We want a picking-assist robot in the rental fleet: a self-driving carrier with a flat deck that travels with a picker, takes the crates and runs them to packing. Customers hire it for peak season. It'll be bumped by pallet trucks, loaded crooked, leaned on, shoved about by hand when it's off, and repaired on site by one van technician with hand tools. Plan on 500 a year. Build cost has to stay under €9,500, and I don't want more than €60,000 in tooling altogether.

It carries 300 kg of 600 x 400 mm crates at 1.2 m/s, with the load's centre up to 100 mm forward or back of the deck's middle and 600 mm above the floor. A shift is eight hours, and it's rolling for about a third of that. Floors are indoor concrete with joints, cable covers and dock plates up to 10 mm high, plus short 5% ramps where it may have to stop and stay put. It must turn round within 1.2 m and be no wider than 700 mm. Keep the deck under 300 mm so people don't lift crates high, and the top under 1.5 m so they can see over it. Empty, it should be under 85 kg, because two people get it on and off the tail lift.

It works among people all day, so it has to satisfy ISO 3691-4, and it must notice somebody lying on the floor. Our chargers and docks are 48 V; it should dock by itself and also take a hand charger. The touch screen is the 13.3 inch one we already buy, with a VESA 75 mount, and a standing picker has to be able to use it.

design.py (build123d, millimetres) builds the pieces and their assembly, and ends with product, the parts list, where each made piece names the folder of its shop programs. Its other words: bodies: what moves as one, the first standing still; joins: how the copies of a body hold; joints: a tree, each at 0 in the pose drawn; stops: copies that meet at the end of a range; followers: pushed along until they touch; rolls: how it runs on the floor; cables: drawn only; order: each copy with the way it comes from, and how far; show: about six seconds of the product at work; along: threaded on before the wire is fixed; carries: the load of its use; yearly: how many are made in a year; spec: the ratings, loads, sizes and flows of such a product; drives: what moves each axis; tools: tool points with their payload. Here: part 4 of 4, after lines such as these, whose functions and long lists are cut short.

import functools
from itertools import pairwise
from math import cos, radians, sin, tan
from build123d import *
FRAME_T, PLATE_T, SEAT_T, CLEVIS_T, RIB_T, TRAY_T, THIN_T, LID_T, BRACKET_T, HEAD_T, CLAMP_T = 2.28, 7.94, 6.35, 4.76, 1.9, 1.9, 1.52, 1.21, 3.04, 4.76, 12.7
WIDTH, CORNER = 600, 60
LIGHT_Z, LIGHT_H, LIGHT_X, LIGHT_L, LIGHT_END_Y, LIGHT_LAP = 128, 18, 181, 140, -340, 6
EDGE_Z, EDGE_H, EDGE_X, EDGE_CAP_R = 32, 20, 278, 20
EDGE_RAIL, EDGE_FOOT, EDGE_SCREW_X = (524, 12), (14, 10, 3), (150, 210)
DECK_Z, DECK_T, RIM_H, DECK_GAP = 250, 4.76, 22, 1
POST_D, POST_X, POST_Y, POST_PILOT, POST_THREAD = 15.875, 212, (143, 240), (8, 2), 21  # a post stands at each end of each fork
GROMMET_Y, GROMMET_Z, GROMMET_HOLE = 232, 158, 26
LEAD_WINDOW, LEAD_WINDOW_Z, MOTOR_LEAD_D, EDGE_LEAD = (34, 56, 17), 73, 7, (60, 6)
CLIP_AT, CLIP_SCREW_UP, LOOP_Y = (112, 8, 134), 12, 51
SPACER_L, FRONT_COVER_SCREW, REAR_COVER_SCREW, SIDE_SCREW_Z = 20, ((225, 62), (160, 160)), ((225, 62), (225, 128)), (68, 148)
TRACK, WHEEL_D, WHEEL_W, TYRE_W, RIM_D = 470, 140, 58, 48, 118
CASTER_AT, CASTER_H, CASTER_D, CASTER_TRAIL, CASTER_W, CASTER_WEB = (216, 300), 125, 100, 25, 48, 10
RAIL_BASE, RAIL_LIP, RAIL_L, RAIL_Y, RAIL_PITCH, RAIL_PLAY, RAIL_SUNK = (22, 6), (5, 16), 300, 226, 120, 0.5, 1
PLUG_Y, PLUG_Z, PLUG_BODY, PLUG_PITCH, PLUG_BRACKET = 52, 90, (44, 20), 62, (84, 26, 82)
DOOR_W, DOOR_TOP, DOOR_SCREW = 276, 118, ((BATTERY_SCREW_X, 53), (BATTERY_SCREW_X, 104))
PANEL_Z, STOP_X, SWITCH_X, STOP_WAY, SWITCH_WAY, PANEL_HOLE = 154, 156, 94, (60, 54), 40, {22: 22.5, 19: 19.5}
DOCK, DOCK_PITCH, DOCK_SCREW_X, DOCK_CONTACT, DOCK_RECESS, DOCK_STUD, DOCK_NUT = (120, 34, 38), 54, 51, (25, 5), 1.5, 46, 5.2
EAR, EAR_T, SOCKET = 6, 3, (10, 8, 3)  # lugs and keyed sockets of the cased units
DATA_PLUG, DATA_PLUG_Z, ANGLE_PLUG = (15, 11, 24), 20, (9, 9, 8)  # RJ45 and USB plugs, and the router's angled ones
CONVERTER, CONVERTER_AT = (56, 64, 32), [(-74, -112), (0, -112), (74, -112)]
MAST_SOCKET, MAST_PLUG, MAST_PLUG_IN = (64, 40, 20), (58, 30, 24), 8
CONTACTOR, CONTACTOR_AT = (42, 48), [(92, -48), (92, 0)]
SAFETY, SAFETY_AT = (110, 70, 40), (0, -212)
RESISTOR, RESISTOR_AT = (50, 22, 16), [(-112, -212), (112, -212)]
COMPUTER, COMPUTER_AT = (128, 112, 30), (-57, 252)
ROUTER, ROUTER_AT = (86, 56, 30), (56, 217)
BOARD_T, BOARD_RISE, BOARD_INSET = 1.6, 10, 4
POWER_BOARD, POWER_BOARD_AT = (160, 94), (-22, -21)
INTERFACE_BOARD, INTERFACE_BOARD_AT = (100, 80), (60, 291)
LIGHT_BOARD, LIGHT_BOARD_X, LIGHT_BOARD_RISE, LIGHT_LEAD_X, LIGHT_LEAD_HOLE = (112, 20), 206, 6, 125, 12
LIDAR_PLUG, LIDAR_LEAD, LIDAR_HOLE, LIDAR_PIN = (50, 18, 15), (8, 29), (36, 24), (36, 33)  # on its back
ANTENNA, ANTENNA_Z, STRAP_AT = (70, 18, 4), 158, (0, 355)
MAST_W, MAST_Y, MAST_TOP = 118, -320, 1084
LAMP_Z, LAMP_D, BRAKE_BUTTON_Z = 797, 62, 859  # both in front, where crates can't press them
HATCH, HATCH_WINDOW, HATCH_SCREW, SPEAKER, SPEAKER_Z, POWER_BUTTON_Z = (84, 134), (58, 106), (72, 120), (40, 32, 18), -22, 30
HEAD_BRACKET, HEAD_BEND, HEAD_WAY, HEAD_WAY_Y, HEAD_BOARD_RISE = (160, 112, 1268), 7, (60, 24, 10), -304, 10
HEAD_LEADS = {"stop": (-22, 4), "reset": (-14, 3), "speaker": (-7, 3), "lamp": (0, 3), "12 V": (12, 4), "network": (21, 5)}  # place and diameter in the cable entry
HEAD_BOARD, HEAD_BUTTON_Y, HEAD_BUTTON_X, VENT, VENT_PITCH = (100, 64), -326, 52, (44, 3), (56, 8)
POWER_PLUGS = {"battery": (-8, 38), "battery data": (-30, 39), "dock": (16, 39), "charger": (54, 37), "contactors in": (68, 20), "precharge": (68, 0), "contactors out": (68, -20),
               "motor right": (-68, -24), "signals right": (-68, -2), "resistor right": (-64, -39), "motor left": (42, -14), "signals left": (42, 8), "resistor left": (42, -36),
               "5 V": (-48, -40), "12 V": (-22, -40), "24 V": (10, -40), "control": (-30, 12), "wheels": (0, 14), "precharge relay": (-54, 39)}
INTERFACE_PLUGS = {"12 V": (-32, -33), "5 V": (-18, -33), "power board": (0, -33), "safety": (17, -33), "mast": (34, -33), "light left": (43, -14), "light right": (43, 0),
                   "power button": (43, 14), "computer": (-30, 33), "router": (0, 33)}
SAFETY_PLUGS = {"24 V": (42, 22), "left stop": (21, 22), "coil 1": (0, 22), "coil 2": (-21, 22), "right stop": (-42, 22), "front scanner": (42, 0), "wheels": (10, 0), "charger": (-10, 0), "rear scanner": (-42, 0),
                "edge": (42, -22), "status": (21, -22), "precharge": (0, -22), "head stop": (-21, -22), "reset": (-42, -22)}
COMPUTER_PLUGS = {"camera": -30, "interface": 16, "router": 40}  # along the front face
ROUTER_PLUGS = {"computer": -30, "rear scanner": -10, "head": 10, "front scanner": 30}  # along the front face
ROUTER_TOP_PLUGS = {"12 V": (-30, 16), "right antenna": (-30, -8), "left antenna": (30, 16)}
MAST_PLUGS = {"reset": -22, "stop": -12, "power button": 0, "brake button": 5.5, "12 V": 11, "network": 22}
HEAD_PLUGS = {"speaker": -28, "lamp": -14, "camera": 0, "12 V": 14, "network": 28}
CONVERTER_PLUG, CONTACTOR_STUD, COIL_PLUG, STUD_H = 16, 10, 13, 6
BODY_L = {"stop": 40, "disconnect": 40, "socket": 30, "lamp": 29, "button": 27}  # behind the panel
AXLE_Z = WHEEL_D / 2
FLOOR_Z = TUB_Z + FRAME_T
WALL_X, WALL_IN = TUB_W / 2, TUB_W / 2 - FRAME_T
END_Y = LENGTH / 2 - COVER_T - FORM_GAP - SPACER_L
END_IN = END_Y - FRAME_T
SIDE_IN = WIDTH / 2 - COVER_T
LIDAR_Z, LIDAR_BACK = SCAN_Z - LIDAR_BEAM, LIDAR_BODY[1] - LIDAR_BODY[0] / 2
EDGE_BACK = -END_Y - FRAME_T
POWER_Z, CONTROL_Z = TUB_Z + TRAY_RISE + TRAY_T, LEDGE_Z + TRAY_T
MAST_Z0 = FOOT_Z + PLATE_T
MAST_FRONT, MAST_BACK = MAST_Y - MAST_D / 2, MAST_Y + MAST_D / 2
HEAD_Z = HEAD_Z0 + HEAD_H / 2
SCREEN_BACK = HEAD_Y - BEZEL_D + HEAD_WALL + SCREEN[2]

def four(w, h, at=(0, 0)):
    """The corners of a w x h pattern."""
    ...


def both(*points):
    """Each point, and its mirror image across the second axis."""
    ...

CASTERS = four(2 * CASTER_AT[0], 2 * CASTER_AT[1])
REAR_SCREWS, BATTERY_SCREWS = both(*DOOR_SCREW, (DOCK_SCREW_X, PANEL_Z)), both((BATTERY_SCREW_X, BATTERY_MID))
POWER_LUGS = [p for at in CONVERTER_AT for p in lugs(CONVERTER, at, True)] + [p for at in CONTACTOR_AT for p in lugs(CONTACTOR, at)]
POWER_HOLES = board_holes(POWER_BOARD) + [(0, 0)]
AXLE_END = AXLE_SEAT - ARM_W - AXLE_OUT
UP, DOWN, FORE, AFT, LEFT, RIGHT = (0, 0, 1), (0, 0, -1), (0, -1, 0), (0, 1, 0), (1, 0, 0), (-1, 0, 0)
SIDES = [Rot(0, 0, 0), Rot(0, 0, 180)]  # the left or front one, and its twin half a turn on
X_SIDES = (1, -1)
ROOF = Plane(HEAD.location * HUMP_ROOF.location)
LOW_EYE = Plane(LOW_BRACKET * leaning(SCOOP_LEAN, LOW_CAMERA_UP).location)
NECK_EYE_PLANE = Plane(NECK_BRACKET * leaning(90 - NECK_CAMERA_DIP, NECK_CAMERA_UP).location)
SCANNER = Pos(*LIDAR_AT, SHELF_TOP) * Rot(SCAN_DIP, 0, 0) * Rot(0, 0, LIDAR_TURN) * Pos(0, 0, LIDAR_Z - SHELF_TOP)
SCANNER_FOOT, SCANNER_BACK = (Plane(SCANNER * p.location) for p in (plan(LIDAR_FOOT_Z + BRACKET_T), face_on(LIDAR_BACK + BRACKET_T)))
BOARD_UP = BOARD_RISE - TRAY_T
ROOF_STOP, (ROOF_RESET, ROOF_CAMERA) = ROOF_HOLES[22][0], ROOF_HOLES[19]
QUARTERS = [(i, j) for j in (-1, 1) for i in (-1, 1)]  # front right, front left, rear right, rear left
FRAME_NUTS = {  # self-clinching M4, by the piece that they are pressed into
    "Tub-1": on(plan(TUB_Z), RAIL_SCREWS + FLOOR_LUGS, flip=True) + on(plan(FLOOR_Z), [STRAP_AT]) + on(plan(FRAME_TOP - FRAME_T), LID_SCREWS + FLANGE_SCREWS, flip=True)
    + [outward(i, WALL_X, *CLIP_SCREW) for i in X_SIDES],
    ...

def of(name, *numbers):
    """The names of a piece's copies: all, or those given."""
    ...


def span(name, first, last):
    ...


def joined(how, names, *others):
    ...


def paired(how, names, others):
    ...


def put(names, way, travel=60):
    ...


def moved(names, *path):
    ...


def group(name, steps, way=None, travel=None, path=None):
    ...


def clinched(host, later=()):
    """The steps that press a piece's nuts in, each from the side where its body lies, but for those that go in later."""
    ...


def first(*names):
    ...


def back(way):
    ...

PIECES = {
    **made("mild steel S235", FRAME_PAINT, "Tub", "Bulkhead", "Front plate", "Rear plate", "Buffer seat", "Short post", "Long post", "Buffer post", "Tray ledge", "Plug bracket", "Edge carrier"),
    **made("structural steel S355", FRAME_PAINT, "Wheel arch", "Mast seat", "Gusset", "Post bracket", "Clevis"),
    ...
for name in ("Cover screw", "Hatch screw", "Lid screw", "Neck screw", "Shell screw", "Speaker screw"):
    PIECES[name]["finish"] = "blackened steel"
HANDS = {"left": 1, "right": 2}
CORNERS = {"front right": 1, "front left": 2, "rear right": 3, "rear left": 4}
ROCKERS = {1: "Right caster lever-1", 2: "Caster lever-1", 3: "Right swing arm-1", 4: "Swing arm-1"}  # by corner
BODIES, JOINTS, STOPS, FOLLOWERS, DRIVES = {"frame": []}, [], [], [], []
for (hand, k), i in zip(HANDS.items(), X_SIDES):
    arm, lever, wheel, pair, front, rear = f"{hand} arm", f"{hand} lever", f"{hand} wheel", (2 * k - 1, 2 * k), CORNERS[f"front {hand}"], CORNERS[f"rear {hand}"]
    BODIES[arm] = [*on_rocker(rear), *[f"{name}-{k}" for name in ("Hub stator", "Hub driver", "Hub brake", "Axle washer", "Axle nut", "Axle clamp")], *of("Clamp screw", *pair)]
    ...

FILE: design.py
for (corner, k), (x, y) in zip(CORNERS.items(), CASTERS):
    swivel, roll, (end, hand) = f"{corner} swivel", f"{corner} caster", corner.split()
    BODIES[swivel], BODIES[roll] = [f"Caster fork-{k}"], [f"Caster wheel-{k}"]
    JOINTS += [{"name": swivel, "type": "hinge", "on": f"{hand} lever" if end == "front" else f"{hand} arm", "moves": swivel, "at": [x, y, CASTER_H - 10], "axis": UP},
               {"name": roll, "type": "hinge", "on": swivel, "moves": roll, "at": [x, y + CASTER_TRAIL, CASTER_D / 2], "axis": LEFT}]

# The frame and the deck's frame are MIG welded, in stitches; the handles are TIG welded and ground flush.
# Of the glued pieces, trims and antennas hold by their own adhesive tape; of the pressed ones, nuts and standoffs are clinched, and plugs hold by ribs
POWER_NUTS, POWER_POSTS, NUT_NAMES = len(POWER_LUGS), len(POWER_HOLES), iter(of("Frame nut"))
NUTS_OF = {host: [next(NUT_NAMES) for _ in places] for host, places in FRAME_NUTS.items()}
DOOR_NUTS = [name for name, at in zip(NUTS_OF["Rear plate-1"], both(*REAR_COVER_SCREW) + REAR_SCREWS) if at in both(*DOOR_SCREW)]
JOINS = [
    *joined("weld", of("Bulkhead") + of("Front plate") + of("Rear plate") + of("Wheel arch") + of("Mast seat") + of("Tray ledge") + of("Plug bracket") + of("Buffer seat") + of("Gusset") + of("Post bracket"), "Tub-1"),
    *paired("weld", of("Buffer seat"), of("Wheel arch")), *paired("weld", of("Clevis"), 2 * of("Wheel arch", 2, 2, 1, 1)), *paired("weld", of("Clevis"), of("Post bracket", 1, 1, 2, 2, 3, 3, 4, 4)),
    *paired("weld", of("Short post") + of("Post bracket"), 4 * of("Wheel arch", 2, 1)),
    *paired("weld", of("Long post") + of("Buffer post"), of("Post bracket") + of("Buffer seat")),
    *joined("weld", of("Gusset", 1, 2) + of("Edge carrier"), "Front plate-1"), *joined("weld", of("Gusset", 3, 4), "Rear plate-1"),
    *joined("weld", of("Cross rib") + of("Deck rim"), *of("Long rib")),
    *paired("weld", of("Rim tie"), of("Long rib")), *joined("weld", of("Rim tie"), *of("Deck rim")),
    ["Deck rim-1", "Deck rim-2", "weld"], ["Mast filler-1", "Deck rim-1", "weld"],
    *paired("weld", of("Handle end"), of("Handle", 1, 1, 2, 2)),
    *[[name, host, "press"] for host, names in NUTS_OF.items() for name in names],
    *joined("press", of("Battery nut") + of("Dock buffer nut"), "Rear plate-1"), *joined("press", of("Camera foot nut") + of("Lead bush"), "Front plate-1"), *joined("press", of("Hatch nut"), "Mast-1"),
    *paired("glue", of("Loom trim"), of("Bulkhead", 1, 1, 2, 2)), *joined("glue", of("Slot trim"), "Tub-1"), ["Foot trim-1", "Mast foot-1", "glue"], ["Head trim-1", "Head bracket-1", "snap"],
    *joined("press", of("Tray standoff"), "Tub-1"), *joined("press", of("Light standoff"), "Front plate-1"), *joined("press", of("Head standoff"), "Head bracket-1"),
    *joined("press", span("Tray nut", 1, POWER_NUTS) + span("Board standoff", 1, POWER_POSTS), "Power tray-1"),
    *joined("press", of("Tray nut")[POWER_NUTS:] + of("Board standoff")[POWER_POSTS:], "Control tray-1"),
    *paired("press", of("Bracket dowel"), of("Lidar bracket", 1, 1, 2, 2)), *joined("press", of("Deck insert"), "Deck plate-1"),
    *paired("press", of("Pivot bush"), [name for name in ROCKERS.values() for _ in X_SIDES]), *joined("press", of("Hole plug"), "Mast-1"),
    *paired("snap", of("Pin clip"), of("Pivot pin")), *joined("snap", of("Grommet"), "Tub-1"), *joined("snap", of("Small grommet"), "Front plate-1"),
    *joined("glue", of("Light diffuser") + of("Scoop window"), "Front cover-1"), ["Neck window-1", "Neck-1", "glue"], *paired("glue", of("Antenna"), of("Side cover")),
]

ROOF_UP, LOW_LOOK, NECK_LOOK = tuple(ROOF.z_dir), tuple(LOW_EYE.z_dir), tuple(NECK_EYE_PLANE.z_dir)
# Nuts and standoffs are pressed into the loose sheets; the nuts for the battery and its door, close to a seam, are squeezed in after welding. The clevis eyes are reamed and the posts tapped in the welded frame, which is then coated.
# Each loom is laid and plugged before the piece that covers it goes on; the order names pieces only
ORDER = [first("Tub-1"), *clinched("Tub-1"), put(of("Tray standoff"), DOWN, 20)]
for name in of("Tray ledge") + of("Plug bracket"):
    ORDER += group(f"{name.lower()} with nuts", [first(name), *clinched(name)], UP, 180)
ORDER += [put(of("Mast seat"), UP, 120), put(of("Bulkhead"), UP, 180)]
for k, out in zip(HANDS.values(), (LEFT, RIGHT)):
    ORDER += group(f"arch {k}", [first(f"Wheel arch-{k}"), *clinched(f"Wheel arch-{k}"), put(span("Clevis", 5 - 2 * k, 6 - 2 * k), FORE, 20), put(span("Clevis", 9 - 2 * k, 10 - 2 * k), AFT, 20),
                                 put(of("Post bracket", 3 - k, 5 - k), UP), put([f"Buffer seat-{k}"], DOWN, 150), put([f"Buffer post-{k}"], DOWN, 150),
                                 put(of("Short post", 3 - k, 5 - k) + of("Long post", 3 - k, 5 - k), UP, 20)], out, 60)
ORDER += [*group("front plate", [first("Front plate-1"), *clinched("Front plate-1"), put(of("Camera foot nut") + of("Light standoff"), AFT, 20)], FORE, 60),
          *group("rear plate", [first("Rear plate-1"), *clinched("Rear plate-1", DOOR_NUTS), put(of("Dock buffer nut"), FORE, 20)], AFT, 60), put(of("Edge carrier"), FORE),
          *[moved([name], (0, -5 * j, 0), (150 * i, 0, 0)) for name, (i, j) in zip(of("Gusset"), QUARTERS)], put(of("Battery nut") + DOOR_NUTS, FORE, 20),
          put(of("Small grommet"), FORE, 20), put(of("Lead bush"), AFT, 20), put(span("Grommet", 1, 2) + of("Slot trim", 1), LEFT, 15), put(span("Grommet", 3, 4) + of("Slot trim", 2), RIGHT, 15),
          put(of("Loom trim", 1, 2), FORE, 20), put(of("Loom trim", 3, 4), AFT, 20),
          put(["Edge rail-1", "Contact edge-1"], FORE), put(of("Edge screw"), AFT, 20), put(span("Buffer", 1, 6), DOWN, 160)]
for corner, c in CORNERS.items():
    end, hand = corner.split()
    k, out = HANDS[hand], LEFT if hand == "left" else RIGHT
    # The motor rises into its notch 2 short of its shoulder; the nut draws it home, and then the clamp is tightened.
    motor = [moved([f"{name}-{k}" for name in ("Hub stator", "Hub rotor", "Hub tyre", "Hub driver", "Hub brake", "Brake lining")] + of("Hub bearing", 2 * k - 1, 2 * k), [2 * v for v in out], (0, 0, -100)),
             put([f"Axle washer-{k}"], back(out), 20), put([f"Axle nut-{k}"], back(out), 20), put([f"Axle clamp-{k}"], DOWN), put(of("Clamp screw", 2 * k - 1, 2 * k), DOWN)]
    ORDER += group(f"{corner} rocker", [first(ROCKERS[c]), put([f"Pivot bush-{2 * c - 1}"], LEFT, 20), put([f"Pivot bush-{2 * c}"], RIGHT, 20),
                                        *(motor if end == "rear" else [put([f"Buffer-{k + 6}"], DOWN, 20)])], DOWN, 160)
    ORDER += [put([f"Pivot pin-{c}"], out, 150), put([f"Pin clip-{c}"], DOWN, 100)]
for k in CORNERS.values():
    ORDER += [put([f"Caster plate-{k}", f"Caster fork-{k}", f"Caster wheel-{k}"], DOWN, 130), put(span("Caster screw", 4 * k - 3, 4 * k), DOWN, 130)]
ORDER += [
    put(of("Static strap"), DOWN, 20), put(of("Strap screw"), DOWN, 20), moved(of("Battery rail"), (0, 0, 12), (0, -RAIL_Y, 0), (0, 0, 170)), put(of("Rail screw"), UP, 20),
    moved(of("Battery plug"), (0, 30, 0), (0, 0, 140)), put(of("Plug screw"), AFT, 20),
    put(of("Safety controller") + of("Brake resistor"), UP, 180), put(["Mast socket-1", "Mast plug-1"], UP, 180), put(of("Floor screw"), UP, 180),
    *group("power", [first("Power tray-1"), put(span("Tray nut", 1, POWER_NUTS) + span("Board standoff", 1, POWER_POSTS), DOWN, 20),
                     put(["Converter 5 V-1", "Converter 12 V-1", "Converter 24 V-1", "Power board-1", *of("Contactor")], UP),
                     put(span("Unit screw", 1, POWER_NUTS) + span("Board screw", 1, POWER_POSTS), UP)], UP, 180),
    put(span("Tray screw", 1, 4), UP, 180), put(of("Lead clip", 1), RIGHT, 20), put(of("Clip screw", 1), RIGHT, 20), put(of("Lead clip", 2), LEFT, 20), put(of("Clip screw", 2), LEFT, 20),
    put([*of("Stop button", 1, 2), "Charge socket-1"], AFT), moved(span("Panel nut", 1, 3), (0, -40, 0), (0, 0, 60)), moved(of("Disconnect"), (0, -40, 0), (0, 0, 70)), put(of("Panel nut", 4), AFT, 45),
    *group("dock", [first("Dock block-1"), put(of("Dock contact"), AFT, 60), put(of("Dock nut"), FORE, 20), put(of("Dock locknut"), FORE, 20)], AFT, 40), put(of("Dock screw"), AFT, 50), put(of("Dock buffer"), AFT, 20),
    *group("control", [first("Control tray-1"), put(of("Tray nut")[POWER_NUTS:] + of("Board standoff")[POWER_POSTS:], DOWN, 20), put(["Computer-1", "Router-1", "Interface board-1"], UP),
                       put(of("Unit screw")[POWER_NUTS:] + of("Board screw")[POWER_POSTS:], UP)], UP, 100),
    put(span("Tray screw", 5, 8), UP, 100)]
for k, turn in enumerate(SIDES, 1):
    pair, (look, rise) = (2 * k - 1, 2 * k), (tuple((turn * plane.location).z_axis.direction) for plane in (SCANNER_BACK, SCANNER_FOOT))
    ORDER += group(f"scanner {k}", [first(f"Lidar bracket-{k}"), put(of("Bracket dowel", *pair) + span("Levelling screw", 3 * k - 2, 3 * k), rise, 40),
                                    put([f"Scanner-{k}"], look, 30), put(of("Scanner screw", *pair), back(look), 40)], UP, 100)
    ORDER += [put(of("Bracket screw", *pair), UP, 80)]
ORDER += [
    *group("low eye", [first("Low camera bracket-1"), put(of("Low camera"), LOW_LOOK, 20), put(of("Camera screw", 1, 2), back(LOW_LOOK), 20)], FORE, 40), put(of("Camera foot screw", 1, 2), FORE, 20),
    put(of("Light board"), FORE, 20), put(of("Light screw"), FORE, 20),
    *group("mast", [first("Mast-1"), *[moved([name], (0, -6, 0), (x / 2, 0, -z / 2), (0, 40, 0)) for name, (x, z) in zip(of("Hatch nut"), four(*HATCH_SCREW))],
                    put(of("Mast foot"), DOWN, 20), put(of("Port screw"), DOWN, 40), put(of("Foot trim"), DOWN, 20)], UP, 120), put(of("Foot screw"), UP, 120),
    put(span("Hex spacer", 1, 4), FORE, 20), put(span("Hex spacer", 5, 12), AFT, 20),
    put(of("Slot floor"), UP, 80), put(span("Lid screw", 5, 10), UP, 20),
    *group("front", [first("Front cover-1"), moved(of("Light diffuser", 1), (-20, 20, 0), (0, 100, 0)), moved(of("Light diffuser", 2), (20, 20, 0), (0, 100, 0)), put(of("Scoop window"), AFT, 120)], FORE, 130),
    put(span("Cover screw", 1, 4), FORE, 20),
    *group("left side", [first("Side cover-1"), put(of("Antenna", 1), RIGHT)], LEFT, 60), put(span("Cover screw", 13, 16), LEFT, 20),
    *group("right side", [first("Side cover-2"), put(of("Antenna", 2), LEFT)], RIGHT, 60), put(span("Cover screw", 17, 20), RIGHT, 20),
    put(["Lamp button-1", "Lamp lens-1", "Brake button-1"], FORE), put(of("Panel nut", 6), AFT, 90), moved(of("Panel nut", 7), (0, 34, 0), (0, 0, LAMP_Z - BRAKE_BUTTON_Z), (0, 90, 0)),
    *group("hatch", [first("Mast hatch-1"), put(of("Speaker"), FORE, 20), put(of("Speaker screw") + of("Power button"), AFT, 40), put(of("Speaker nut") + of("Button nut", 1), FORE, 40)], AFT, 50), put(of("Hatch screw"), AFT, 20)]
for k, out in zip(HANDS.values(), (LEFT, RIGHT)):
    ORDER += group(f"handle {k}", [first(f"Handle-{k}"), put(of("Handle end", 2 * k - 1, 2 * k), back(out), 20)], out, 50)
ORDER += [
    put(of("Handle screw"), AFT), put(of("Hole plug"), AFT, 20),
    *group("neck", [first("Head bracket-1"), put(of("Head standoff"), FORE, 20), put(of("Head trim"), UP, 20),
                    *group("neck eye", [first("Neck camera bracket-1"), put(of("Neck camera"), NECK_LOOK, 20), put(of("Camera screw", 3, 4), back(NECK_LOOK), 20)], path=[(0, 0, 1), (0, -80, 0)]),
                    put(of("Camera foot screw", 3, 4), UP, 20),
                    *group("neck cup", [first("Neck-1"), moved(of("Neck window"), (0, 10, 0), (0, 0, 40))], DOWN, 50), put(of("Neck screw"), DOWN, 20)], UP, 40),
    put(of("Head screw"), UP, 40),
    *group("face", [first("Bezel-1"), put(of("Screen"), AFT, 30), put(of("Bezel screw"), AFT, 20)], FORE, 60), put(of("Screen screw"), AFT, 20),
    put(of("Display computer"), AFT, 20), put(of("Computer screw"), AFT, 20),
    *group("shell", [first("Head shell-1"), put(["Stop button-3", "Reset button-1", "Up camera-1"], ROOF_UP), put(["Panel nut-5", *of("Button nut", 2, 3)], back(ROOF_UP), 50)], AFT, 120),
    put(of("Shell screw"), AFT, 30),
    *group("deck frame", [first("Long rib-1"), put(of("Cross rib"), RIGHT), put(of("Long rib", 2), RIGHT), put(of("Rim tie"), UP), put(of("Deck rim", 1), FORE), put(of("Deck rim", 2), AFT), put(of("Mast filler"), UP)],
           path=[(0, 0, 30), (0, -45, 0), (0, 0, 1100)]),
    # What follows comes off again for service, with mast, head and deck frame in place.
    moved(of("Service lid"), (0, 0, 1), (0, 780, 0)), put(span("Lid screw", 1, 4), UP, 80), put(of("Rear cover"), AFT, 130), put(span("Cover screw", 5, 8), AFT, 20),
    *group("deck", [first("Deck plate-1"), put(of("Deck insert"), DOWN, 20)], path=[(0, 0, 40), (0, 200, 0)]), put(of("Deck screw"), UP, 30),
    put(of("Battery"), AFT, 360), put(of("Battery screw"), AFT, 30), put(of("Battery door"), AFT, 20), put(span("Cover screw", 9, 12), AFT, 20)]


def lead(d, colour, *corners):
    """A cable from the first point to the last, with a bend of 3.6 diameters at each corner."""
    points = [Vector(p) for p in corners]
    ways = [(b - a).normalized() for a, b in pairwise(points)]
    stations = [(points[0], ways[0])]
    for p, (a, b) in zip(points[1:], pairwise(ways)):
        cut = 3.6 * d * tan(radians(a.get_angle(b) / 2))
        stations += [(p - a * cut, a), (p + b * cut, b)]
    stations.append((points[-1], ways[-1]))
    return {"d": d, "finish": f"{colour} rubber", "through": [["frame", [round(v, 2) for v in p], [round(v, 4) for v in way]] for p, way in stations]}


def hop(d, colour, start, level, *rest):
    """A cable that rises from one socket to a level, runs over the points between, and drops into another."""
    *between, end = rest
    last = between[-1][2] if between else level
    return lead(d, colour, start, (*start[:2], level), *between, (*end[:2], last), end)


def sockets(table, at, z):
    return {name: (at[0] + x, at[1] + y, z) for name, (x, y) in table.items()}


def beside(point, dx=0, dy=0, dz=0):
    return point[0] + dx, point[1] + dy, point[2] + dz


def motor_lead(hand, i):
    """It leaves the hollow axle and follows the rocker in a free loop, 170 long over a span of 83, to a clamp on the wall. At the board it parts for two plugs."""
    (x, y, z), plug = CLIP_AT, POWER[f"motor {hand}"]
    cable = lead(MOTOR_LEAD_D, "black", (i * (TRACK / 2 + AXLE_END + 2), 0, AXLE_Z), (i * x, 0, AXLE_Z), (i * x, LOOP_Y, AXLE_Z), (i * x, LOOP_Y, z), (i * x, y - 26, z), (*plug[:2], z), plug)
    for station in cable["through"][:2]:
        station[0] = f"{hand} arm"
    return cable


def mast_lead(name, colour, head, lane, *end):
    """From its points in the head through the cable entry, which grips it, and down its lane in the mast, to the points given or to the mast's plug."""
    x, d = HEAD_LEADS[name]
    end = end or [(*lane, MAST_Z0 + 80), beside(MAST_IN[name], dz=70), MAST_IN[name]]
    return lead(d, colour, *head, (x, HEAD_WAY_Y, MAST_TOP - 30), (*lane, MAST_TOP - 80), *end)


def from_display(name):
    return DISPLAY[name], beside(DISPLAY[name], dz=-22), (HEAD_LEADS[name][0], HEAD_WAY_Y, MAST_TOP + 35)


def scanner_lead(colour, i, j, turn_x, *rest):
    """From side j of the plug of the scanner on side i, over the post bracket and through the wall's grommet."""
    plug, clear = ((i * p.X, i * p.Y, p.Z) for p in ((SCANNER * Pos(j * LIDAR_LEAD[0], LIDAR_BACK + LIDAR_PLUG[2] + run, LIDAR_LEAD[1])).position for run in (0, 32)))
    y, z = -i * (GROMMET_Y + 4), GROMMET_Z + 3.5 * j
    return lead(5, colour, plug, clear, (clear[0], y, z + 2), (i * turn_x, y, z), *rest)


def antenna_lead(i, inside, *rest):
    """From the side cover on side i, round the deck post and through the wall's grommet."""
    _, y, z = inside
    return lead(3, "black", (i * (SIDE_IN - ANTENNA[2]), POST_Y[1] - POST_D, z), (i * (POST_X - POST_D), POST_Y[1] - POST_D, z), (i * (WALL_X + 25), y, z), inside, *rest)


POWER = sockets(POWER_PLUGS, POWER_BOARD_AT, POWER_Z + BOARD_UP + BOARD_T)
INTERFACE = sockets(INTERFACE_PLUGS, INTERFACE_BOARD_AT, CONTROL_Z + BOARD_UP + BOARD_T)
SAFE = sockets(SAFETY_PLUGS, SAFETY_AT, FLOOR_Z + SAFETY[2] + SOCKET[2])
PC = {name: (COMPUTER_AT[0] + x, COMPUTER_AT[1] - COMPUTER[0] / 2 - DATA_PLUG[2], CONTROL_Z + DATA_PLUG_Z) for name, x in COMPUTER_PLUGS.items()}
LAN = {name: (ROUTER_AT[0] + x, ROUTER_AT[1] - ROUTER[1] / 2 - DATA_PLUG[2], CONTROL_Z + DATA_PLUG_Z) for name, x in ROUTER_PLUGS.items()}
ROUTER_TOP = sockets(ROUTER_TOP_PLUGS, ROUTER_AT, CONTROL_Z + ROUTER[2] + ANGLE_PLUG[2] / 2)
MAST_IN = {name: (x, MAST_Y, FLOOR_Z + MAST_SOCKET[2] - MAST_PLUG_IN + MAST_PLUG[2]) for name, x in MAST_PLUGS.items()}
MAST_OUT = {name: (x, MAST_Y + MAST_SOCKET[1] / 2, FLOOR_Z + MAST_SOCKET[2] / 2) for name, x in MAST_PLUGS.items()}
DC_IN, DC_OUT = ({f"{volts} V": (x, y + i * CONVERTER_PLUG, POWER_Z + CONVERTER[2] + SOCKET[2]) for volts, (x, y) in zip((5, 12, 24), CONVERTER_AT)} for i in (1, -1))
K1, K2 = ((x, y, POWER_Z + CONTACTOR[1] + STUD_H) for x, y in CONTACTOR_AT)
COIL = (0, COIL_PLUG, SOCKET[2] - STUD_H)
PLUG = (0, PLUG_Y - 14, PLUG_Z)
SWITCH = (SWITCH_X, END_Y - BODY_L["disconnect"], PANEL_Z)
CHARGER = (-SWITCH_X, END_Y - BODY_L["socket"], PANEL_Z)
DOCK_Y, STOP_Y = END_Y + DOCK[2] - DOCK_RECESS - DOCK_STUD, END_Y - BODY_L["stop"]
XT60, XT30, ANGLED = 3.6, 2.5, ANGLE_PLUG[0] / 2  # from a plug's middle to its poles, or to its side
HEAD_PLUG_Y = SCREEN_BACK + HEAD_BOARD_RISE + BOARD_T + 3.5
DISPLAY = {name: (x, HEAD_PLUG_Y, HEAD_Z - HEAD_BOARD[1] / 2) for name, x in HEAD_PLUGS.items()}
HEAD_STOP, HEAD_RESET, HEAD_CAMERA = (tuple(ROOF.from_local_coords((*p, -BODY_L[kind]))) for p, kind in ((ROOF_STOP, "stop"), (ROOF_RESET, "button"), (ROOF_CAMERA, "button")))
LOW_PLUG, NECK_PLUG = ([tuple(eye.from_local_coords((0, 0, -deep))) for deep in (3, 19)] for eye in (LOW_EYE, NECK_EYE_PLANE))
LIGHT_PLUG = (LIGHT_BOARD_X - LIGHT_BOARD[0] / 2 + 12, -END_IN - LIGHT_BOARD_RISE - BOARD_T - 3.3, LIGHT_Z)

# Supply rails
#   48 V, 40 A: battery, plug, disconnect with its breaker (reset from outside), power board; wires of 6 mm2.
#   Motor bus, 2 x 16 A peak: both contactors in series, so that either cuts it alone. Each motor has a 15 A fuse.
#   Precharge: once the first contactor is in, a force-guided relay on the power board charges the bus through a slow 0.75 A fuse and 12 ohm (4.4 A); 0.3 s later the second closes, and the relay drops.
#   Each hub motor has its driver, encoder and brake inside. Its thin-walled lead has 4 x 1.3 mm2 (supply, braking resistor) and 8 x 0.14 mm2 (brake, CAN, encoder), and ends on the power board.
#   Charging, 54.6 V 10 A, through one 15 A fuse: the dock contacts through an ideal diode, so that the battery never feeds them; the hand socket direct. Its pilot keeps the contactors open.
#   24 V, 3 A, from its converter: the safety controller, and through it both scanners, both contactor coils and both brakes (0.8 A each to lift, 0.2 A to hold).
#   12 V, 10 A, from its converter, through the interface board's resettable fuses: computer, router, light boards, display computer with screen, speaker and lamp button.
#   5 V, 5 A, from its converter: the interface board's controller, gyroscope and CAN. The cameras take 5 V from their computers' USB.
#   The power button has the interface board switch off the 12 V and 24 V converters: the contactors drop, the brakes close, and only the 5 V standby stays, 0.5 W.
#   The white button, held while the carrier is off, starts a 24 V 2 A module on the power board, which lifts the brakes; diodes part it from the safety controller's outputs.
#   The module's 48 V runs through opening contacts of two force-guided relays in series, which the main 24 V holds open. The safety controller reads both back, and allows no start while one sticks.
# Stop circuit, in two channels
#   Three stop buttons, the contact edge and both scanners' OSSD pairs reach the safety controller. It drops both contactors and both brakes at once; no computer, firmware or CAN lies in that path.
#   It reads back both contactors and the precharge relay, and allows no start while one of them sticks.
#   The brakes close by their springs, as on any loss of power: 2 x 16 N m is 457 N, against the 330 N of 375 kg on 9%.
#   With 0.2 s of response, 375 kg stops from 1.2 m/s in 0.85 m on the level, 1.3 m down 5%, and 1.85 m there with a fifth of the brakes' torque lost.
#   The safety controller reads both encoders, limits the speed and picks the scanners' protective fields: 2.2 m long at 1.2 m/s, and 0.35 m in reverse, where the limit is 0.1 m/s.
#   Their plane lies under 200 all round, so that they see a person who lies on the floor: 195 at the scanner, 183 at the long field's end.
#   Wherever a field is shortened or muted, at the dock or a shelf, the limit is 0.1 m/s. From there the contact edge stops it in 14 mm, or 28 down 5%, of its 32 of overtravel.
#   In the wider warning field the computer slows the motors into their resistors. The yellow button resets a stop; held at standstill, it lifts the brakes for pushing.
#   Deck and mast are bonded to the frame through masked screw seats, and the frame to the floor by the strap.
# A lead of several cores is one cable; ring lugs, ties and the plugs on the boards are left out
# From the mast's socket on, the brake button's cores run in the power button's lead, and from the interface board in the power board's
CABLES = [
    lead(5, "red", beside(PLUG, 14), beside(PLUG, 14, -20), (14, 18, 146), (114, 90, 146), beside(SWITCH, 14, 0, -8)),
    lead(5, "red", beside(SWITCH, 8, 0, 14), beside(SWITCH, 8, -20, 14), (113, 300, 171), (113, 80, 171), (*beside(POWER["battery"], XT60)[:2], 171), beside(POWER["battery"], XT60)),
    lead(5, "black", beside(PLUG, -16), (*beside(POWER["battery"], -XT60)[:2], PLUG_Z), beside(POWER["battery"], -XT60)),
    hop(5, "red", POWER["contactors in"], 114, beside(K1, -CONTACTOR_STUD)),
    hop(5, "red", beside(K1, CONTACTOR_STUD), 114, beside(K2, CONTACTOR_STUD)),
    hop(3, "red", beside(K2, CONTACTOR_STUD), 106, POWER["precharge"]),
    hop(5, "red", beside(K2, -CONTACTOR_STUD), 114, POWER["contactors out"]),
    *[motor_lead(hand, i) for hand, i in zip(HANDS, X_SIDES)],
    *[hop(4, "white", POWER[f"resistor {hand}"], 104, (*at, FLOOR_Z + RESISTOR[2] + SOCKET[2])) for hand, at in zip(("right", "left"), RESISTOR_AT)],
    *[hop(4, "red", POWER[rail], 91, DC_IN[rail]) for rail in DC_IN],
    hop(4, "orange", DC_OUT["24 V"], 91, SAFE["24 V"]),
    hop(5, "orange", DC_OUT["12 V"], 172, (28, -60, 172), INTERFACE["12 V"]),
    hop(4, "orange", DC_OUT["5 V"], 165, (42, 100, 165), INTERFACE["5 V"]),
    lead(4, "red", (DOCK_PITCH / 2, DOCK_Y, PANEL_Z), (DOCK_PITCH / 2, 358, PANEL_Z), (10, 335, PANEL_Z), (10, 70, PANEL_Z), (*beside(POWER["dock"], XT30)[:2], PANEL_Z), beside(POWER["dock"], XT30)),
    lead(4, "black", (-DOCK_PITCH / 2, DOCK_Y, PANEL_Z), (-DOCK_PITCH / 2, 358, PANEL_Z), (-12, 330, 160), (-12, 70, 160), (*beside(POWER["dock"], -XT30)[:2], 160), beside(POWER["dock"], -XT30)),
    lead(5, "black", beside(CHARGER, 3), beside(CHARGER, 3, -14), (-70, 310, 157), (-70, 100, 157), (*POWER["charger"][:2], 157), POWER["charger"]),
    lead(3, "yellow", beside(CHARGER, -4), beside(CHARGER, -4, -14), (-94, 310, 170), (-94, -100, 170), (*SAFE["charger"][:2], 170), SAFE["charger"]),
    hop(4, "grey", POWER["control"], 152, (60, 110, 165), INTERFACE["power board"]),
    hop(5, "yellow", POWER["wheels"], 110, SAFE["wheels"]),
    lead(3, "grey", PLUG, beside(PLUG, 0, -14), (*POWER["battery data"][:2], PLUG_Z), POWER["battery data"]),
    lead(4, "grey", INTERFACE["computer"], (*INTERFACE["computer"][:2], 172), (PC["interface"][0], 290, 172), (PC["interface"][0], 140, 172), beside(PC["interface"], dy=-24), PC["interface"]),
    lead(5, "blue", PC["router"], beside(PC["router"], dy=-24), beside(LAN["computer"], dy=-25), LAN["computer"]),
    lead(3, "orange", INTERFACE["router"], (*INTERFACE["router"][:2], 158), (51, 270, 158), beside(ROUTER_TOP["12 V"], 21), beside(ROUTER_TOP["12 V"], ANGLED)),
    scanner_lead("blue", 1, 1, 108, (108, -100, 161), (100, 60, 161), beside(LAN["front scanner"], dy=-40), LAN["front scanner"]),
    scanner_lead("yellow", 1, -1, 90, (*SAFE["front scanner"][:2], GROMMET_Z - 3.5), SAFE["front scanner"]),
    scanner_lead("blue", -1, 1, 101, (-101, 112, 161), beside(LAN["rear scanner"], dy=-53), LAN["rear scanner"]),
    scanner_lead("yellow", -1, -1, 108, (-108, -110, GROMMET_Z - 3.5), (*SAFE["rear scanner"][:2], GROMMET_Z - 3.5), SAFE["rear scanner"]),
    lead(4, "grey", *LOW_PLUG, (PC["camera"][0], *LOW_PLUG[1][1:]), beside(PC["camera"], dy=-60), PC["camera"]),
    lead(3, "white", LIGHT_PLUG, (LIGHT_LEAD_X, *LIGHT_PLUG[1:]), (LIGHT_LEAD_X, -300, LIGHT_Z), (103, -200, 172), (*INTERFACE["light left"][:2], 172), INTERFACE["light left"]),
    lead(3, "white", (-LIGHT_PLUG[0], *LIGHT_PLUG[1:]), (-LIGHT_LEAD_X, *LIGHT_PLUG[1:]), (-LIGHT_LEAD_X, -300, LIGHT_Z), (-102, -200, 146), (-102, 60, 146), (108, 110, 135), (108, 140, 140), (108, 265, 160),
         (*INTERFACE["light right"][:2], 160), INTERFACE["light right"]),
    lead(3, "yellow", (EDGE_LEAD[0], EDGE_BACK - EDGE_RAIL[1] + 1.5 * EDGE_FOOT[2], EDGE_Z), (EDGE_LEAD[0], -280, EDGE_Z), (EDGE_LEAD[0], -280, 88), (*SAFE["edge"][:2], 88), SAFE["edge"]),
    *[lead(4, "yellow", (i * STOP_X, STOP_Y, PANEL_Z + 6), (i * STOP_X, STOP_Y - 8, PANEL_Z + 6), (i * STOP_X, 312, PANEL_Z + 10), (i * 196, GROMMET_Y - 5, PANEL_Z + 4),
           (i * 115, GROMMET_Y - 5, PANEL_Z + 4), (i * 115, -120, PANEL_Z + 10), (*SAFE[f"{hand} stop"][:2], PANEL_Z + 10), SAFE[f"{hand} stop"]) for hand, i in zip(HANDS, X_SIDES)],
    hop(3, "yellow", beside(K1, *COIL), 124, (20, -140, 98), SAFE["coil 1"]),
    hop(3, "yellow", beside(K2, *COIL), 122, (-21, -140, 104), SAFE["coil 2"]),
    hop(3, "yellow", POWER["precharge relay"], 112, (-12, -185, 112), SAFE["precharge"]),
    hop(3, "yellow", SAFE["status"], 172, (77, -175, 172), INTERFACE["safety"]),
    # The leads of up camera, stop and reset lie in loops, which let the head's shell come off by 120
    lead(3, "grey", HEAD_CAMERA, (*HEAD_CAMERA[:2], 1250), (HEAD_BUTTON_X, -288, 1250), (-30, -288, 1250), (-30, -288, 1200), (38, -330, 1200), (38, -330, HEAD_Z + 14), (38, HEAD_PLUG_Y + 3.5, HEAD_Z + 14)),
    mast_lead("stop", "yellow", [HEAD_STOP, beside(HEAD_STOP, dz=-24), (72, -298, 1232), (72, -298, 1180), (HEAD_LEADS["stop"][0], HEAD_WAY_Y, 1180)], (-24, -312)),
    mast_lead("reset", "yellow", [HEAD_RESET, beside(HEAD_RESET, dz=-46), (60, -314, 1222), (60, -314, 1170), (HEAD_LEADS["reset"][0], HEAD_WAY_Y, 1170)], (-24, -320)),
    mast_lead("network", "blue", from_display("network"), (24, -312)),
    mast_lead("12 V", "orange", from_display("12 V"), (24, -320)),
    mast_lead("lamp", "green", from_display("lamp"), (-18, -316), (-18, -316, LAMP_Z + 24), (0, -310, LAMP_Z), (0, MAST_FRONT + BODY_L["lamp"], LAMP_Z)),
    mast_lead("speaker", "grey", from_display("speaker"), (-25, -299), (-25, -299, LAMP_Z + SPEAKER_Z), (-12, -299, LAMP_Z + SPEAKER_Z)),
    lead(3, "grey", (0, MAST_BACK + THIN_T - BODY_L["button"], LAMP_Z + POWER_BUTTON_Z), (0, -328, LAMP_Z + POWER_BUTTON_Z), (-24, -328, LAMP_Z + POWER_BUTTON_Z), (-24, -328, MAST_Z0 + 80),
         beside(MAST_IN["power button"], dz=70), MAST_IN["power button"]),
    lead(3, "grey", (0, MAST_FRONT + BODY_L["lamp"], BRAKE_BUTTON_Z), (0, -312, BRAKE_BUTTON_Z), (17, -316, BRAKE_BUTTON_Z - 24), (17, -316, MAST_Z0 + 80),
         beside(MAST_IN["brake button"], dz=70), MAST_IN["brake button"]),
    *[lead(d, "yellow", MAST_OUT[name], beside(MAST_OUT[name], dy=24), beside(MAST_OUT[name], 0, 24, 52), beside(SAFE[socket], dz=19), SAFE[socket]) for name, d, socket in (("stop", 4, "head stop"), ("reset", 3, "reset"))],
    lead(5, "blue", MAST_OUT["network"], beside(MAST_OUT["network"], dy=38), (MAST_OUT["network"][0], -262, LAN["head"][2]), beside(LAN["head"], dy=-350), LAN["head"]),
    lead(4, "orange", MAST_OUT["12 V"], beside(MAST_OUT["12 V"], dy=38), (MAST_OUT["12 V"][0], -262, 172), (94, -185, 172), (*INTERFACE["mast"][:2], 172), INTERFACE["mast"]),
    lead(3, "grey", MAST_OUT["power button"], beside(MAST_OUT["power button"], dy=38), (0, -262, 167), (85, -175, 167), (85, 285, 167), (*INTERFACE["power button"][:2], 167), INTERFACE["power button"]),
    lead(4, "grey", *NECK_PLUG, (0, NECK_PLUG[1][1], 1140), beside(DISPLAY["camera"], dz=-20), DISPLAY["camera"]),
    lead(1.5, "black", (70, SCREEN_BACK + 3, HEAD_Z), (70, HEAD_PLUG_Y, HEAD_Z), (HEAD_BOARD[0] / 2, HEAD_PLUG_Y, HEAD_Z)),
    antenna_lead(1, (126, GROMMET_Y + 1, ANTENNA_Z + 6), beside(ROUTER_TOP["left antenna"], 16), beside(ROUTER_TOP["left antenna"], ANGLED)),
    antenna_lead(-1, (-90, GROMMET_Y - 2, ANTENNA_Z + 7), beside(ROUTER_TOP["right antenna"], -25, dz=9), beside(ROUTER_TOP["right antenna"], -14), beside(ROUTER_TOP["right antenna"], -ANGLED)),
]

PAYLOAD = 300
product = {
    "name": "Warehouse picking-assist carrier",
    "yearly": 500,
    "pieces": PIECES,
    "bodies": BODIES,
    "joins": JOINS,
    "joints": JOINTS,
    "stops": STOPS,
    "followers": FOLLOWERS,
    "drives": DRIVES,
    "tools": [{"on": "Deck plate-1", "at": [0, 0, DECK_Z], "payload_kg": PAYLOAD}],
    "carries": [{"on": ["Deck plate-1"], "newtons": PAYLOAD * 9.81}],
    "rolls": {"along": FORE, "wheels": [[f"{hand} wheel", f"Hub tyre-{k}"] for hand, k in HANDS.items()] + [[f"{corner} caster", f"Caster wheel-{k}"] for corner, k in CORNERS.items()]},
    "cables": CABLES,
    "order": ORDER,
    "show": [{"light": True, "seconds": 0.5}, {"move": {"roll": 1200}, "seconds": 2.4}, {"move": {f"{corner} swivel": 180 for corner in CORNERS}, "seconds": 0.8}, {"move": {"roll": 0}, "seconds": 2.4}],
    "spec": {"grams": 65000, "size": [WIDTH, None, None], "volts": 48, "run_hours": 8, "mates": [["Screen-1", "VESA 75"]]},
}
